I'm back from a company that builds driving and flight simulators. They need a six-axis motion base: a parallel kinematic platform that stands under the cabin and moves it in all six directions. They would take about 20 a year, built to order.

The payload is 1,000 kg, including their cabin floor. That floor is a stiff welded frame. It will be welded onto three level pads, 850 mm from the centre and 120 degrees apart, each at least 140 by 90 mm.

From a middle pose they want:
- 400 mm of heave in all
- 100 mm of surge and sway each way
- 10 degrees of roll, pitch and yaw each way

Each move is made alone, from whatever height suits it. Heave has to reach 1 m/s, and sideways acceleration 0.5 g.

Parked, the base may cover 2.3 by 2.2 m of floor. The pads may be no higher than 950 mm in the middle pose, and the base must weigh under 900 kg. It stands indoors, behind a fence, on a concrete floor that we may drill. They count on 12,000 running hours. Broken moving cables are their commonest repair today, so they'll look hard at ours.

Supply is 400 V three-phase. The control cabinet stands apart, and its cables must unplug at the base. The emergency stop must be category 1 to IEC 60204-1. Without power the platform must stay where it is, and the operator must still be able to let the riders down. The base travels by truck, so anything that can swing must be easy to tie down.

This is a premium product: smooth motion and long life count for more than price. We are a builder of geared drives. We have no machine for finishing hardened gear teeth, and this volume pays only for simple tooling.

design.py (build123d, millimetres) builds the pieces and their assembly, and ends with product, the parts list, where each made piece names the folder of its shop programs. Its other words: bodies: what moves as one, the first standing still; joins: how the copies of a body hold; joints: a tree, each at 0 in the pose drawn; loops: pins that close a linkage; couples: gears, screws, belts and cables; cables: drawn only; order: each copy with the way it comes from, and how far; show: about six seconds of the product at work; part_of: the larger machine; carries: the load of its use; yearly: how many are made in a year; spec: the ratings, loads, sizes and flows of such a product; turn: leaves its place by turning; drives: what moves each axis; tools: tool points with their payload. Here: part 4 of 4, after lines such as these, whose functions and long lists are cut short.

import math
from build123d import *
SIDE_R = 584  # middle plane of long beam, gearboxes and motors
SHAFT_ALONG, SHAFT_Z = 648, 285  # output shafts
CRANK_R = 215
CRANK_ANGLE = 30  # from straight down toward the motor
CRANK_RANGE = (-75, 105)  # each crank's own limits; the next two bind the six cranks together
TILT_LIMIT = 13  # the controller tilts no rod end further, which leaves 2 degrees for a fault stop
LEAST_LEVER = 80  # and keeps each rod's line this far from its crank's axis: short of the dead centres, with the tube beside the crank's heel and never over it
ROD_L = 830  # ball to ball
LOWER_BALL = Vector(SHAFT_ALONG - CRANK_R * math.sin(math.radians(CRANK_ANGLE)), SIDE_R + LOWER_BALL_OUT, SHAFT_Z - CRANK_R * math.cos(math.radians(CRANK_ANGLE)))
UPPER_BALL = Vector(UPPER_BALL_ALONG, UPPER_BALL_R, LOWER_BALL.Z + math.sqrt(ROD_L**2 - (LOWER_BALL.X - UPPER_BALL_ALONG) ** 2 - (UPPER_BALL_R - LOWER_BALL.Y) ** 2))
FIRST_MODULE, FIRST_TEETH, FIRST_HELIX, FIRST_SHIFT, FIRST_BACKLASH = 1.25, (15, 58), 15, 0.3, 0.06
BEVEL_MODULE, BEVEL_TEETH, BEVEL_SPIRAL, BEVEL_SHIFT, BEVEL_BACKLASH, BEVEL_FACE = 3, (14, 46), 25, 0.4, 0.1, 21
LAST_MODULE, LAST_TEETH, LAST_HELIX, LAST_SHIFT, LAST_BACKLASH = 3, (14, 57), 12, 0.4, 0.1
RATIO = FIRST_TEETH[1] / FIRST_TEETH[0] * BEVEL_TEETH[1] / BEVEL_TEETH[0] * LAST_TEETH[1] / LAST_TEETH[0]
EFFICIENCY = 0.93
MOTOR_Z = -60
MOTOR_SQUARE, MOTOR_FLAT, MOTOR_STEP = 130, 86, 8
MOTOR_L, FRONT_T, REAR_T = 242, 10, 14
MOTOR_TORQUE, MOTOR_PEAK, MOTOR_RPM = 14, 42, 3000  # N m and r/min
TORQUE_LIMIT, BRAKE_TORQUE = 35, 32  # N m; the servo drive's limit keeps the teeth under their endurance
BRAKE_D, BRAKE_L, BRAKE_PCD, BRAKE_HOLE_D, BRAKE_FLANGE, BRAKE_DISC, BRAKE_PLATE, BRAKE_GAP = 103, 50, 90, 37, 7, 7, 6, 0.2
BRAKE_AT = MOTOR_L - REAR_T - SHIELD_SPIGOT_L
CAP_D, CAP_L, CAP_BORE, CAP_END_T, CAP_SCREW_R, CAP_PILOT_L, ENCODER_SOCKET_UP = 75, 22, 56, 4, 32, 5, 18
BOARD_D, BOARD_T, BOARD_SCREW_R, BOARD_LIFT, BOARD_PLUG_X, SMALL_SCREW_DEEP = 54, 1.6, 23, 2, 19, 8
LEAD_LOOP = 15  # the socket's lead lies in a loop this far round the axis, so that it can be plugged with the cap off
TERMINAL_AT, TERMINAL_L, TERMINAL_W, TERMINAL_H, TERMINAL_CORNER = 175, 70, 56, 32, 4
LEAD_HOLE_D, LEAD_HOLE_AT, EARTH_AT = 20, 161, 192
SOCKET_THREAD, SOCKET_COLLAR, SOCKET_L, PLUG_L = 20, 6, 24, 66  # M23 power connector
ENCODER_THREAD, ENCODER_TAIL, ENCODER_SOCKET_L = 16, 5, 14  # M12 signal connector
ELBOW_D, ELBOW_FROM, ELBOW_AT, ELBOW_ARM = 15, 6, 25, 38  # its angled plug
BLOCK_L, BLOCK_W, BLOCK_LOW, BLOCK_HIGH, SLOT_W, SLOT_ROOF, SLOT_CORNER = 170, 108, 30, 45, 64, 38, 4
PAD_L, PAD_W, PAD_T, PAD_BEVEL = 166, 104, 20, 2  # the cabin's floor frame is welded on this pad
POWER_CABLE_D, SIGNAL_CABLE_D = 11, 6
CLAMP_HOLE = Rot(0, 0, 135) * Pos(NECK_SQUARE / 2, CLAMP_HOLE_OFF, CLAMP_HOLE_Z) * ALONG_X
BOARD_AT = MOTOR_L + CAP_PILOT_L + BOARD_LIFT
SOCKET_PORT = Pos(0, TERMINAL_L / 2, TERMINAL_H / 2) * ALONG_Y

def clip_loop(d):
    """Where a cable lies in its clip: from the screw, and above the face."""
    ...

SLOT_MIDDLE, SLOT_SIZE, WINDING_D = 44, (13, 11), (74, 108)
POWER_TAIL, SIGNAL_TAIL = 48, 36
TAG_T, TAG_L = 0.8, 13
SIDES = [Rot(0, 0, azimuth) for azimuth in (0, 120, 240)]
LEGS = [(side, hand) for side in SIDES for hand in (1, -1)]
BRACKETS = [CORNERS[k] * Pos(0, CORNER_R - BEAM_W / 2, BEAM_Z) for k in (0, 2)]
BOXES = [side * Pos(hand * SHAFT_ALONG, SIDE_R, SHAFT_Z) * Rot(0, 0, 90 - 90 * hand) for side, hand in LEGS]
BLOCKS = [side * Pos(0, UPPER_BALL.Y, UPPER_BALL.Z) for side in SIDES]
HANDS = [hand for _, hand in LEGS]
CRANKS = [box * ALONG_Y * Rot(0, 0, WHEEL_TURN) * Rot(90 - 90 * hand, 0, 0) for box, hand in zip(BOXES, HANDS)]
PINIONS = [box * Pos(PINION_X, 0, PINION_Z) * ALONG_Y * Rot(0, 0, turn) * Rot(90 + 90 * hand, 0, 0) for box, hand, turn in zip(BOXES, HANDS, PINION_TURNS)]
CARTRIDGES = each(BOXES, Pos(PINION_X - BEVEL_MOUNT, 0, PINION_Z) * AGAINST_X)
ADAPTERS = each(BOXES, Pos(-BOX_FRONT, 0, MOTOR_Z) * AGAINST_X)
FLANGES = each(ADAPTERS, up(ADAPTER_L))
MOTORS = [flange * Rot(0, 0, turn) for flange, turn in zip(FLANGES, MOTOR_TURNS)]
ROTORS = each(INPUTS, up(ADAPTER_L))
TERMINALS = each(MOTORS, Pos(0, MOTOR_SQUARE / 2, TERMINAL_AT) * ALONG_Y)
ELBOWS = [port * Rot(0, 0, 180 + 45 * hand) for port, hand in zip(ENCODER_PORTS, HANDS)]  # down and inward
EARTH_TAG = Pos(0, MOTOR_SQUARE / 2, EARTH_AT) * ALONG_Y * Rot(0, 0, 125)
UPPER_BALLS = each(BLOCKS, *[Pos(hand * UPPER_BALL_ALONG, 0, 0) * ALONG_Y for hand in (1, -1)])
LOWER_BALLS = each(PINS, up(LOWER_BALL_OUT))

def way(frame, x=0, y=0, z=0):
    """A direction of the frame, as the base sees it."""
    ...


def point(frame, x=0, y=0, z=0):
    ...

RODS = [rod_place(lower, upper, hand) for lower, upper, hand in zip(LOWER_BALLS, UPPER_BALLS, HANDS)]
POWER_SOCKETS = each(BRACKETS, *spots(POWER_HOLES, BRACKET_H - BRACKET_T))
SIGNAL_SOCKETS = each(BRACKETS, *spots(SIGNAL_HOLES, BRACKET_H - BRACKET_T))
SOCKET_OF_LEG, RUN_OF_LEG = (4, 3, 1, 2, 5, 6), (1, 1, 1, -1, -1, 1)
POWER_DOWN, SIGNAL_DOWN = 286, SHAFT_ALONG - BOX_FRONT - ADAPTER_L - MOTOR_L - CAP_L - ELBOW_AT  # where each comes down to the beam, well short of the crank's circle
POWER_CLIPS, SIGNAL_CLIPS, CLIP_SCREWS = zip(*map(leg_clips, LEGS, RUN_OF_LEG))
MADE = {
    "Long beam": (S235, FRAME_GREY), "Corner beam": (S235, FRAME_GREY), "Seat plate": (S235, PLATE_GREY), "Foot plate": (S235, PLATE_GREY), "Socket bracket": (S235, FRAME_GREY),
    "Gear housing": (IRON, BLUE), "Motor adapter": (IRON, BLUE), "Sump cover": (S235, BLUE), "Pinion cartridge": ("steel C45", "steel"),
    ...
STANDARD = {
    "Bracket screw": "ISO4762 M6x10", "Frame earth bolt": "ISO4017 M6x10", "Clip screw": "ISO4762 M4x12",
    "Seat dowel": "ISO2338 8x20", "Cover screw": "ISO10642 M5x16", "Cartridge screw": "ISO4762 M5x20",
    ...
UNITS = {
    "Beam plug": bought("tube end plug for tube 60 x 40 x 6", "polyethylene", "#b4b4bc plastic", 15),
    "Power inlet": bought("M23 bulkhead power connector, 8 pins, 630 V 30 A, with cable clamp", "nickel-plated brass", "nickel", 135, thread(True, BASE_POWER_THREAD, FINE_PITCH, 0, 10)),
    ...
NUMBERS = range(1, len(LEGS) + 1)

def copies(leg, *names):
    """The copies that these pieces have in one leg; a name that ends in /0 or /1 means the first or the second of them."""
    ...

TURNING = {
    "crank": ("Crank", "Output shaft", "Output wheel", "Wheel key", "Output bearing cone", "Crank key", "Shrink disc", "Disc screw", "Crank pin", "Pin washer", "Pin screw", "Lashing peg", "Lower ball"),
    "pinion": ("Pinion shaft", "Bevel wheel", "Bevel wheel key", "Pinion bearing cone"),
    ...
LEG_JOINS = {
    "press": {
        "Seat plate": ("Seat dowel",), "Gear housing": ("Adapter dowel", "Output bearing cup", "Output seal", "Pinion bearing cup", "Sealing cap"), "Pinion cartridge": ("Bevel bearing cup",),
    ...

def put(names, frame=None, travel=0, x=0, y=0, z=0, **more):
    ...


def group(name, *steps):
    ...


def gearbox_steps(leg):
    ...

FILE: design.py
def motor_steps(leg):
    """Each bearing is pressed by the ring that is tight: a sleeve through the shield backs the inner ring while the shaft goes in."""
    of, motor, rotor, terminal = (lambda *names: copies(leg, *names)), MOTORS[leg - 1], ROTORS[leg - 1], TERMINALS[leg - 1]
    return [
        group(f"front end {leg}", put(of("Front shield")), put(of("Shield O-ring/0"), motor, 30, z=1), put(of("Front bearing outer ring", "Front bearing inner ring"), motor, 40, z=1), put(of("Front circlip"), motor, 20, z=1)),
        group(f"rotor {leg}", put(of("Motor shaft")), put(of("Rotor"), motor, 220, z=1), put(of("Brake key"), rotor, 20, x=1), put(of("Brake hub"), motor, 60, z=1),
              put([f"@front end {leg}"], motor, 100, z=-1), put(of("Motor shaft circlip"), motor, 70, z=-1), put(of("Magnet holder"), motor, 10, z=1), put(of("Encoder magnet"), motor, 10, z=1)),
        group(f"rear end {leg}", put(of("Rear shield")), put(of("Shield O-ring/1"), motor, 20, z=-1), put(of("Cap O-ring"), motor, 20, z=1),
              put(of("Wave washer"), motor, 30, z=-1), put(of("Rear bearing outer ring", "Rear bearing inner ring"), motor, 30, z=-1),
              put(of("Brake body", "Brake disc"), motor, 30, z=-1), put(of("Brake screw"), motor, 70, z=-1)),
        group(f"encoder cap {leg}", put(of("Encoder cap")), put(of("Encoder socket"), motor, 20, z=1)),
        group(f"connector box {leg}", put(of("Connector box")), put(of("Motor socket"), terminal, 20, y=1), put(of("Vent plug"), terminal, 20, x=1), put(of("Box O-ring"), terminal, 20, z=-1)),
        group(f"motor {leg}", put(of("Motor case")), put(of("Stator", "Stator winding"), motor, 170, z=-1), put([f"@rotor {leg}"], motor, 260, z=-1), put(of("Front shield screw"), motor, 40, z=-1),
              put([f"@rear end {leg}"], motor, 90, z=1), put(of("Rear shield screw"), motor, 40, z=1), put(of("Motor seal"), motor, 70, z=-1),
              put(of("Board spacer"), motor, 20, z=1), put(of("Encoder board"), motor, 20, z=1), put(of("Board screw"), motor, 20, z=1),
              put([f"@encoder cap {leg}"], motor, 20, z=1), put(of("Cap screw"), motor, 40, z=1),  # the socket's lead is plugged into the board while the cap is held beside it
              put(of("Earth terminal"), motor, 20, y=1), put(of("Earth washer"), motor, 20, y=1), put(of("Earth screw"), motor, 20, y=1),
              put([f"@connector box {leg}"], motor, 20, y=1), put(of("Box screw"), motor, 50, y=1),
              put(of("Motor key"), rotor, 20, x=1), put(of("Bellows coupling"), motor, 50, z=-1)),
        put([f"@motor {leg}"], motor, 90, z=1), put(of("Flange screw"), motor, 40, z=1), put(of("Access plug"), ADAPTERS[leg - 1] * CLAMP_HOLE, 20, z=1),
    ]


def crank_steps(leg):
    of, crank = (lambda *names: copies(leg, *names)), CRANKS[leg - 1]
    return [
        group(f"crank {leg}", put(of("Crank")), put(of("Crank pin"), crank, 60, z=1), put(of("Lashing peg"), crank, 40, z=1), put(of("Pin washer/0"), crank, 20, z=-1),
              put(of("Pin screw/0"), crank, 40, z=-1), put(of("Shrink disc"), crank, 50, z=-1)),
        put(of("Crank key"), crank, 20, x=1), put([f"@crank {leg}"], crank, 100, z=1),
        put(of("Disc screw"), crank, 100, z=1),  # tightened evenly, in several rounds
    ]


def leg_steps(leg):
    of, box = (lambda *names: copies(leg, *names)), BOXES[leg - 1]
    return [
        group(f"drive {leg}", *gearbox_steps(leg), *motor_steps(leg), *crank_steps(leg)),
        put(of("Seat dowel"), box, 20, z=1), put([f"@drive {leg}"], box, 100, z=1),
        put(of("Seat screw"), box, 120, z=-1),  # through the foot plate, with the frame on trestles
        put(of("Motor plug"), MOTORS[leg - 1], 30, z=-1), put(of("Encoder plug"), MOTORS[leg - 1], 12, z=1),
    ]


def rod_steps(leg):
    of, crank, rod = (lambda *names: copies(leg, *names)), CRANKS[leg - 1], RODS[leg - 1]
    return [
        group(f"rod {leg}", put(of("Rod tube")), put(of("Rod plug/0"), rod, 30, z=-1), put(of("Rod plug/1"), rod, 30, z=1), put(of("Jam nut/0"), rod, 60, z=-1), put(of("Jam nut/1"), rod, 60, z=1),
              put(of("Rod end/0", "Lower ball"), rod, 50, z=-1), put(of("Rod end/1", "Upper ball"), rod, 50, z=1)),
        put([f"@rod {leg}"], crank, 50, z=1), put(of("Pin washer/1"), crank, 20, z=1), put(of("Pin screw/1"), crank, 40, z=1),
    ]


def block_steps(side):
    block = BLOCKS[side - 1]
    legs = (2 * side - 1, 2 * side)
    of = lambda name: [copy for leg in legs for copy in copies(leg, name)]
    return [
        group(f"block {side}", put(copies(side, "Upper block")), put(of("Ball spacer"), block, 120, y=-1), put(copies(side, "Block peg"), block, 120, y=-1), put(copies(side, "Top plate"), block, 20, z=1), put(copies(side, "Top plate screw"), block, 90, z=-1)),
        put([f"@block {side}"], block, 100, z=1), put(of("Upper pin"), block, 110, y=-1), put(of("Upper pin screw"), block, 110, y=-1), put(of("Pin set screw"), block, 30, z=-1),
    ]


def clip_steps(leg):
    """Each clip is closed round its cable, and then screwed to the beam."""
    def of(name, places):
        before = sum(map(len, places[:leg - 1]))
        return [f"{name}-{before + k + 1}" for k in range(len(places[leg - 1]))]

    layers = sorted((of("Power cable clip", POWER_CLIPS), of("Signal cable clip", SIGNAL_CLIPS)), key=len, reverse=True)
    return [put(names, LEGS[leg - 1][0], 30, y=-1) for names in (*layers, of("Clip screw", CLIP_SCREWS))]


def frame_steps():
    steps = [put(["Long beam-1"]), put(["Corner beam-1", "Corner beam-3"], SIDES[0], 70, z=1), put(["Long beam-2", "Long beam-3"], SIDES[0], 70, z=1), put(["Corner beam-2"], SIDES[0], 70, z=1)]
    steps += [put([f"Seat plate-{leg}" for leg in NUMBERS], SIDES[0], 30, z=1), put([f"Foot plate-{leg}" for leg in NUMBERS], SIDES[0], 20, z=-1)]
    steps += [put(copies(leg, "Beam plug"), side, 30, x=hand) for leg, (side, hand) in zip(NUMBERS, LEGS)]
    for k, bracket in enumerate(BRACKETS, 1):
        row = lambda *names: [f"{name}-{3 * k - n}" for name in names for n in range(3)]
        steps += [put(copies(k, "Socket bracket"), bracket, 20, y=-1), put(copies(k, "Bracket screw"), bracket, 30, y=-1),
                  put(copies(k, "Frame earth washer"), bracket, 20, y=-1), put(copies(k, "Frame earth bolt"), bracket, 20, y=-1),
                  {"put": row("Power inlet"), "path": [way(bracket, z=-30), way(bracket, y=-100)]}, put(row("Power inlet nut"), bracket, 30, z=1),
                  put(row("Signal socket"), bracket, 20, z=-1), put(row("Signal socket nut"), bracket, 20, z=1)]
    return steps


def cable(d, finish, *corners):
    """A cable through these corners, each rounded to a little over three diameters."""
    corners, radius = [Vector(corner) for corner in corners], 3.15 * d
    runs = [(b - a).normalized() for a, b in zip(corners, corners[1:])]
    stops = [(corners[0], runs[0])]
    for corner, before, after in zip(corners[1:], runs, runs[1:]):
        cut = radius * math.tan(math.radians(before.get_angle(after)) / 2)
        stops += [(corner - before * cut, before), (corner + after * cut, after)]
    stops.append((corners[-1], runs[-1]))
    return {"d": d, "finish": finish, "through": [["frame", [round(v, 2) for v in at], [round(v, 4) for v in heading]] for at, heading in stops]}


POWER_KNEE, BEAM_LEFT_AT = 170, 405
FLOOR_LEVELS = {1: (16, 4), -1: (6, 18)}  # of power and signal cable, by the run: the lower one lies on the floor


def leg_cables(leg):
    (side, hand), motor, flange = LEGS[leg - 1], MOTORS[leg - 1], FLANGES[leg - 1]
    out = 1 if Vector(way(motor, y=1)).dot(Vector(way(side, y=1))) > 0 else -1
    on_side = lambda along, off, z: point(side, hand * along, SIDE_R + off, z)
    beside, socket, run = (MOTOR_SQUARE + TERMINAL_H) / 2, SOCKET_OF_LEG[leg - 1] - 1, RUN_OF_LEG[leg - 1]

    def to_socket(down, clips, d, low, inlet, tail, lead_in):
        """Through the clips, and over the floor to the socket's tail."""
        x, z = clip_loop(d)
        held = (side.inverse() * clips[leg - 1][0] * Pos(x, 0, z)).position
        floor = low - inlet.position.Z
        return [*[on_side(along, held.Y - SIDE_R, held.Z) for along in (down, run * BEAM_LEFT_AT)], point(inlet, y=-lead_in - 80 * (run < 0), z=floor), point(inlet, z=floor), point(inlet, z=-tail)]

    elbow, socket_face = ELBOWS[leg - 1], TERMINAL_AT - TERMINAL_L / 2 + 6
    tail, board_plug = MOTOR_L + CAP_L - ENCODER_TAIL, BOARD_AT + BOARD_T + 1
    loop = [(ENCODER_SOCKET_UP, 0), (ENCODER_SOCKET_UP, -LEAD_LOOP), (-LEAD_LOOP, -LEAD_LOOP), (-LEAD_LOOP, LEAD_LOOP), (0, LEAD_LOOP), (0, 0)]
    lead = lambda d, finish, x, y, z, high: cable(d, finish, point(motor, x, y, z), point(motor, x, high, z), point(motor, x, high, socket_face))
    return [
        cable(POWER_CABLE_D, "grey rubber", point(TERMINALS[leg - 1] * SOCKET_PORT, z=SOCKET_COLLAR + PLUG_L), *[on_side(POWER_DOWN, out * beside, z) for z in (SHAFT_Z + MOTOR_Z, POWER_KNEE)],
              *to_socket(POWER_DOWN, POWER_CLIPS, POWER_CABLE_D, FLOOR_LEVELS[run][0], POWER_SOCKETS[socket], POWER_TAIL, 109)),
        cable(SIGNAL_CABLE_D, "grey rubber", *[point(elbow, x, 0, ELBOW_AT) for x in (ELBOW_ARM, ELBOW_ARM + 2 * SIGNAL_CABLE_D)],
              *to_socket(SIGNAL_DOWN, SIGNAL_CLIPS, SIGNAL_CABLE_D, FLOOR_LEVELS[run][1], SIGNAL_SOCKETS[socket], SIGNAL_TAIL, 96)),
        cable(1, "black plastic", point(flange, ENCODER_SOCKET_UP, 0, tail), *[point(flange, x, y, tail - 3.2) for x, y in loop], *[point(flange, x, 0, board_plug) for x in (-BOARD_PLUG_X / 2, 3 - BOARD_PLUG_X)]),
        *[lead(2.4, f"{colour} plastic", x, WINDING_D[1] / 2, LEAD_HOLE_AT - 4, beside) for colour, x in (("brown", -3), ("black", 0), ("grey", 3))],
        lead(2, "white plastic", 6.5, WINDING_D[1] / 2 - 0.4, LEAD_HOLE_AT - 2, beside - 4),
        *[cable(1.6, f"{colour} plastic", point(motor, x, 44, BRAKE_AT - BRAKE_L), *[point(motor, x, y, z) for y, z in ((44, LEAD_HOLE_AT + 6), (beside + 5, LEAD_HOLE_AT + 6), (beside + 5, socket_face))])
          for colour, x in (("red", 2), ("blue", -2))],
        cable(2.4, "green plastic", point(motor * EARTH_TAG, TAG_L, 0, 2.1), point(motor * EARTH_TAG, TAG_L + 5, 0, 2.1), point(motor, -6.5, beside - 4, socket_face + 6), point(motor, -6.5, beside - 4, socket_face)),
    ]


def leg_state(pose, side, hand):
    """A leg's crank angle, the larger tilt of its two rod ends, and its rod's lever on the crank; None if the leg can't reach."""
    block = side.inverse() * pose * side
    ball = (block * Pos(hand * UPPER_BALL.X, UPPER_BALL.Y, 0)).position
    inward, above, aside = SHAFT_ALONG - hand * ball.X, ball.Z - SHAFT_Z, ball.Y - LOWER_BALL.Y
    span = math.hypot(inward, above)
    sine = (span**2 + aside**2 + CRANK_R**2 - ROD_L**2) / (2 * CRANK_R * span)
    if abs(sine) > 1:
        return None
    angle = math.atan2(above, inward) + math.asin(sine)
    rod = (ball - Vector(hand * (SHAFT_ALONG - CRANK_R * math.sin(angle)), LOWER_BALL.Y, SHAFT_Z - CRANK_R * math.cos(angle))) / ROD_L
    tilt = math.asin(max(abs(rod.Y), abs(rod.dot(Vector(way(block, y=1))))))
    return math.degrees(angle) - CRANK_ANGLE, math.degrees(tilt), CRANK_R * span * math.sqrt(1 - sine**2) / ROD_L


def crank_angles(surge=0, sway=0, heave=0, roll=0, pitch=0, yaw=0):
    """What the controller asks of the six cranks for a pose of the platform. It never moves a crank by itself, and scales back a pose that is beyond a limit in any leg."""
    for percent in range(100, -1, -1):
        x, y, z, *turns = (value * percent / 100 for value in (surge, sway, heave, roll, pitch, yaw))
        states = [leg_state(Pos(x, y, UPPER_BALL.Z + z) * Rot(*turns), side, hand) for side, hand in LEGS]
        if all(states) and all(CRANK_RANGE[0] <= angle <= CRANK_RANGE[1] and tilt <= TILT_LIMIT and lever >= LEAST_LEVER for angle, tilt, lever in states):
            return {f"crank {leg}": round(angle, 1) for leg, (angle, _, _) in zip(NUMBERS, states)}


def hinge(name, leg, frame, axis, **more):
    return {"name": f"{name} {leg}", "type": "hinge", "on": "frame", "moves": f"{name} {leg}", "at": point(frame), "axis": axis, **more}


def couple(leg, follows, drive, ratio, *gears):
    return {"follows": f"{follows} {leg}", "drive": f"{drive} {leg}", "ratio": ratio, "between": copies(leg, *gears)}


BALL_TILT, UPPER_SWING = [-15, 15], [-30, 45]
PAYLOAD_KG = 1000
MOTIONS = (dict(heave=-170), dict(heave=280), dict(roll=13), dict(pitch=15, heave=40), dict(yaw=15, heave=110), dict(surge=110), dict(sway=110))

product = {
    "name": "Six-axis crank motion base",
    "yearly": 20,
    "pieces": {
        **{name: {"folder": name.lower().replace(" ", "_"), "material": material, "finish": finish} for name, (material, finish) in MADE.items()},
        **{name: {"bought": standard} for name, standard in STANDARD.items()},
        **UNITS,
    },
    "bodies": {
        "frame": ["Long beam-1"],
        **{f"{body} {leg}": copies(leg, *names) for leg in NUMBERS for body, names in TURNING.items()},
        "platform": [copy for side in (1, 2, 3) for copy in copies(side, "Upper block", "Block peg", "Top plate", "Top plate screw")] + [copy for leg in NUMBERS for copy in copies(leg, "Upper ball", "Upper pin", "Upper pin screw", "Ball spacer", "Pin set screw")],
    },
    "joins": [
        *[[f"Corner beam-{k}", f"Long beam-{n}", "weld"] for k in (1, 2, 3) for n in (k, k % 3 + 1)],  # MAG fillets
        *[[f"{plate} plate-{leg}", beam, "weld"] for plate in ("Seat", "Foot") for leg in NUMBERS for beam in (f"Long beam-{(leg + 1) // 2}", f"Corner beam-{(leg // 2 - 1) % 3 + 1}")],
        *[[f"Beam plug-{leg}", f"Long beam-{(leg + 1) // 2}", "press"] for leg in NUMBERS],
        *[[f"Ball spacer-{leg}", f"Upper block-{(leg + 1) // 2}", "press"] for leg in NUMBERS],
        *[[f"Block peg-{side}", f"Upper block-{side}", "press"] for side in (1, 2, 3)],
        *[[copy, *copies(leg, host), kind] for leg in NUMBERS for kind, hosts in LEG_JOINS.items() for host, names in hosts.items() for copy in copies(leg, *names)],
    ],
    "joints": [
        *[hinge("crank", leg, BOXES[leg - 1], way(BOXES[leg - 1], y=1), range=list(CRANK_RANGE)) for leg in NUMBERS],
        *[hinge("pinion", leg, PINIONS[leg - 1], way(BOXES[leg - 1], y=1)) for leg in NUMBERS],
        *[hinge("bevel", leg, CARTRIDGES[leg - 1], way(BOXES[leg - 1], x=-1)) for leg in NUMBERS],
        *[hinge("rotor", leg, MOTORS[leg - 1], way(BOXES[leg - 1], x=-1)) for leg in NUMBERS],
        *[{"name": f"lower ball {leg}", "type": "ball", "on": f"crank {leg}", "moves": f"rod {leg}", "at": point(ball), "axis": way(ball, z=1), "range": {"tilt": BALL_TILT, "lean": BALL_TILT, "turn": [-180, 180]}}
          for leg, ball in zip(NUMBERS, LOWER_BALLS)],
        {"name": "upper ball 1", "type": "ball", "on": "rod 1", "moves": "platform", "at": point(UPPER_BALLS[0]), "axis": way(UPPER_BALLS[0], z=1), "range": {"tilt": BALL_TILT, "lean": BALL_TILT, "turn": UPPER_SWING}},
    ],
    # The other five upper balls move as far as the first.
    "loops": [{"type": "ball", "between": [f"rod {leg}", "platform"], "at": point(ball), "axis": way(ball, z=1)} for leg, ball in zip(NUMBERS[1:], UPPER_BALLS[1:])],
    "couples": [
        *[couple(leg, "pinion", "crank", -LAST_TEETH[1] / LAST_TEETH[0], "Pinion shaft", "Output wheel") for leg in NUMBERS],
        *[couple(leg, "bevel", "pinion", -hand * BEVEL_TEETH[1] / BEVEL_TEETH[0], "Bevel pinion", "Bevel wheel") for leg, hand in zip(NUMBERS, HANDS)],
        *[couple(leg, "rotor", "bevel", -FIRST_TEETH[1] / FIRST_TEETH[0], "Input shaft", "First wheel") for leg in NUMBERS],
    ],
    "drives": [{"joint": f"crank {leg}", "by": copies(leg, "Stator", "Rotor"), "rated": int(MOTOR_TORQUE * RATIO * EFFICIENCY), "peak": int(TORQUE_LIMIT * RATIO * EFFICIENCY), "speed": round(6 * MOTOR_RPM / RATIO), "brake": True} for leg in NUMBERS],
    "tools": [{"on": "Top plate-1", "at": [0, 0, round(UPPER_BALL.Z + BLOCK_HIGH + PAD_T, 1)], "payload_kg": PAYLOAD_KG}],
    "carries": [{"on": [f"Top plate-{side}" for side in (1, 2, 3)], "newtons": 10 * PAYLOAD_KG}],
    "part_of": "motion simulator",
    # The cabinet stands apart: 400 V three-phase, fused at 35 A, six servo drives on one 560 V bus with a braking resistor, a buffered 24 V 10 A supply, and a two-channel safety relay with delayed contacts.
    # The stop button and the gate of the simulator's fence trip that relay: the cranks are unguarded, and nobody may be within their reach while the drives are on.
    # That stop is of category 1 (IEC 60204-1): the six drives slow the platform together at 0.5 g, which takes 0.3 s from full speed; after 0.4 s the relay drops the brakes, and after 0.5 s it cuts the drives.
    # A mains failure gives the same stop, on the energy of the bus and the moving load.
    # A fault gets no ramp and no delay. A drive that trips or loses a lead, or a crank 1 degree off its command, opens the chain of the six drives' ready contacts, which feeds all brakes on their DC side.
    # The brakes bite within 50 ms; the sound drives hold their path until then, and the failed drive shorts its phases. From rest its crank falls about 8 degrees at worst, and no rod end reaches 15.
    # To let riders down, a key switch and a hold-to-run button feed the brakes from the buffered 24 V with all phases shorted: the cranks sink at about 5 degrees a second, and the controller closes each brake at the boarding pose or a limit.
    # Each motor: its drive's U, V, W and earth, 9 A rated and 23 A at the torque limit, by its power inlet, a 4 x 1.5 + 2 x 2 x 0.5 mm2 shielded cable, the motor plug and socket, and the leads to winding and earth screw.
    # Each brake: 24 V 1.25 A from the drive's brake output; each thermistor: the drive's sensor input; both by the two pairs of that cable.
    # Each encoder board: 5 V 0.1 A and 3.6 V back-up from the drive's feedback port, with RS-485 data, by its signal socket, a 3 x 2 x 0.14 mm2 shielded cable, the encoder plug and socket, and that socket's leads.
    # On the back-up, or unplugged on its own lithium cell for a year, the board goes on counting turns by its two magnetic latches.
    # Zeroing, and a lost count: with the cabin empty and propped, the key switch lets each drive jog its crank at 2 degrees a second, since one turn's angle is enough to commutate the motor.
    # The zero is stored where a gauge pin of 8 passes through the crank's datum hole into the housing, with the brakes closed and the drives cut; one motor turn out misses that hole by 16.
    # The frame: a 10 mm2 earth conductor from the cabinet, whose lug goes under a frame earth bolt.
    "cables": [run for leg in NUMBERS for run in leg_cables(leg)],
    "order": [
        *frame_steps(),
        *[step for leg in NUMBERS for step in leg_steps(leg)],
        *[step for leg in NUMBERS for step in clip_steps(leg)],
        *[step for leg in NUMBERS for step in rod_steps(leg)],
        *[step for side in (1, 2, 3) for step in block_steps(side)],  # a trestle holds each block until the cabin floor is on
    ],
    "show": [{"move": crank_angles(**pose), "seconds": 0.55} for motion in MOTIONS for pose in (motion, {})],
    "spec": {"grams": 800000, "volts": 400},
}
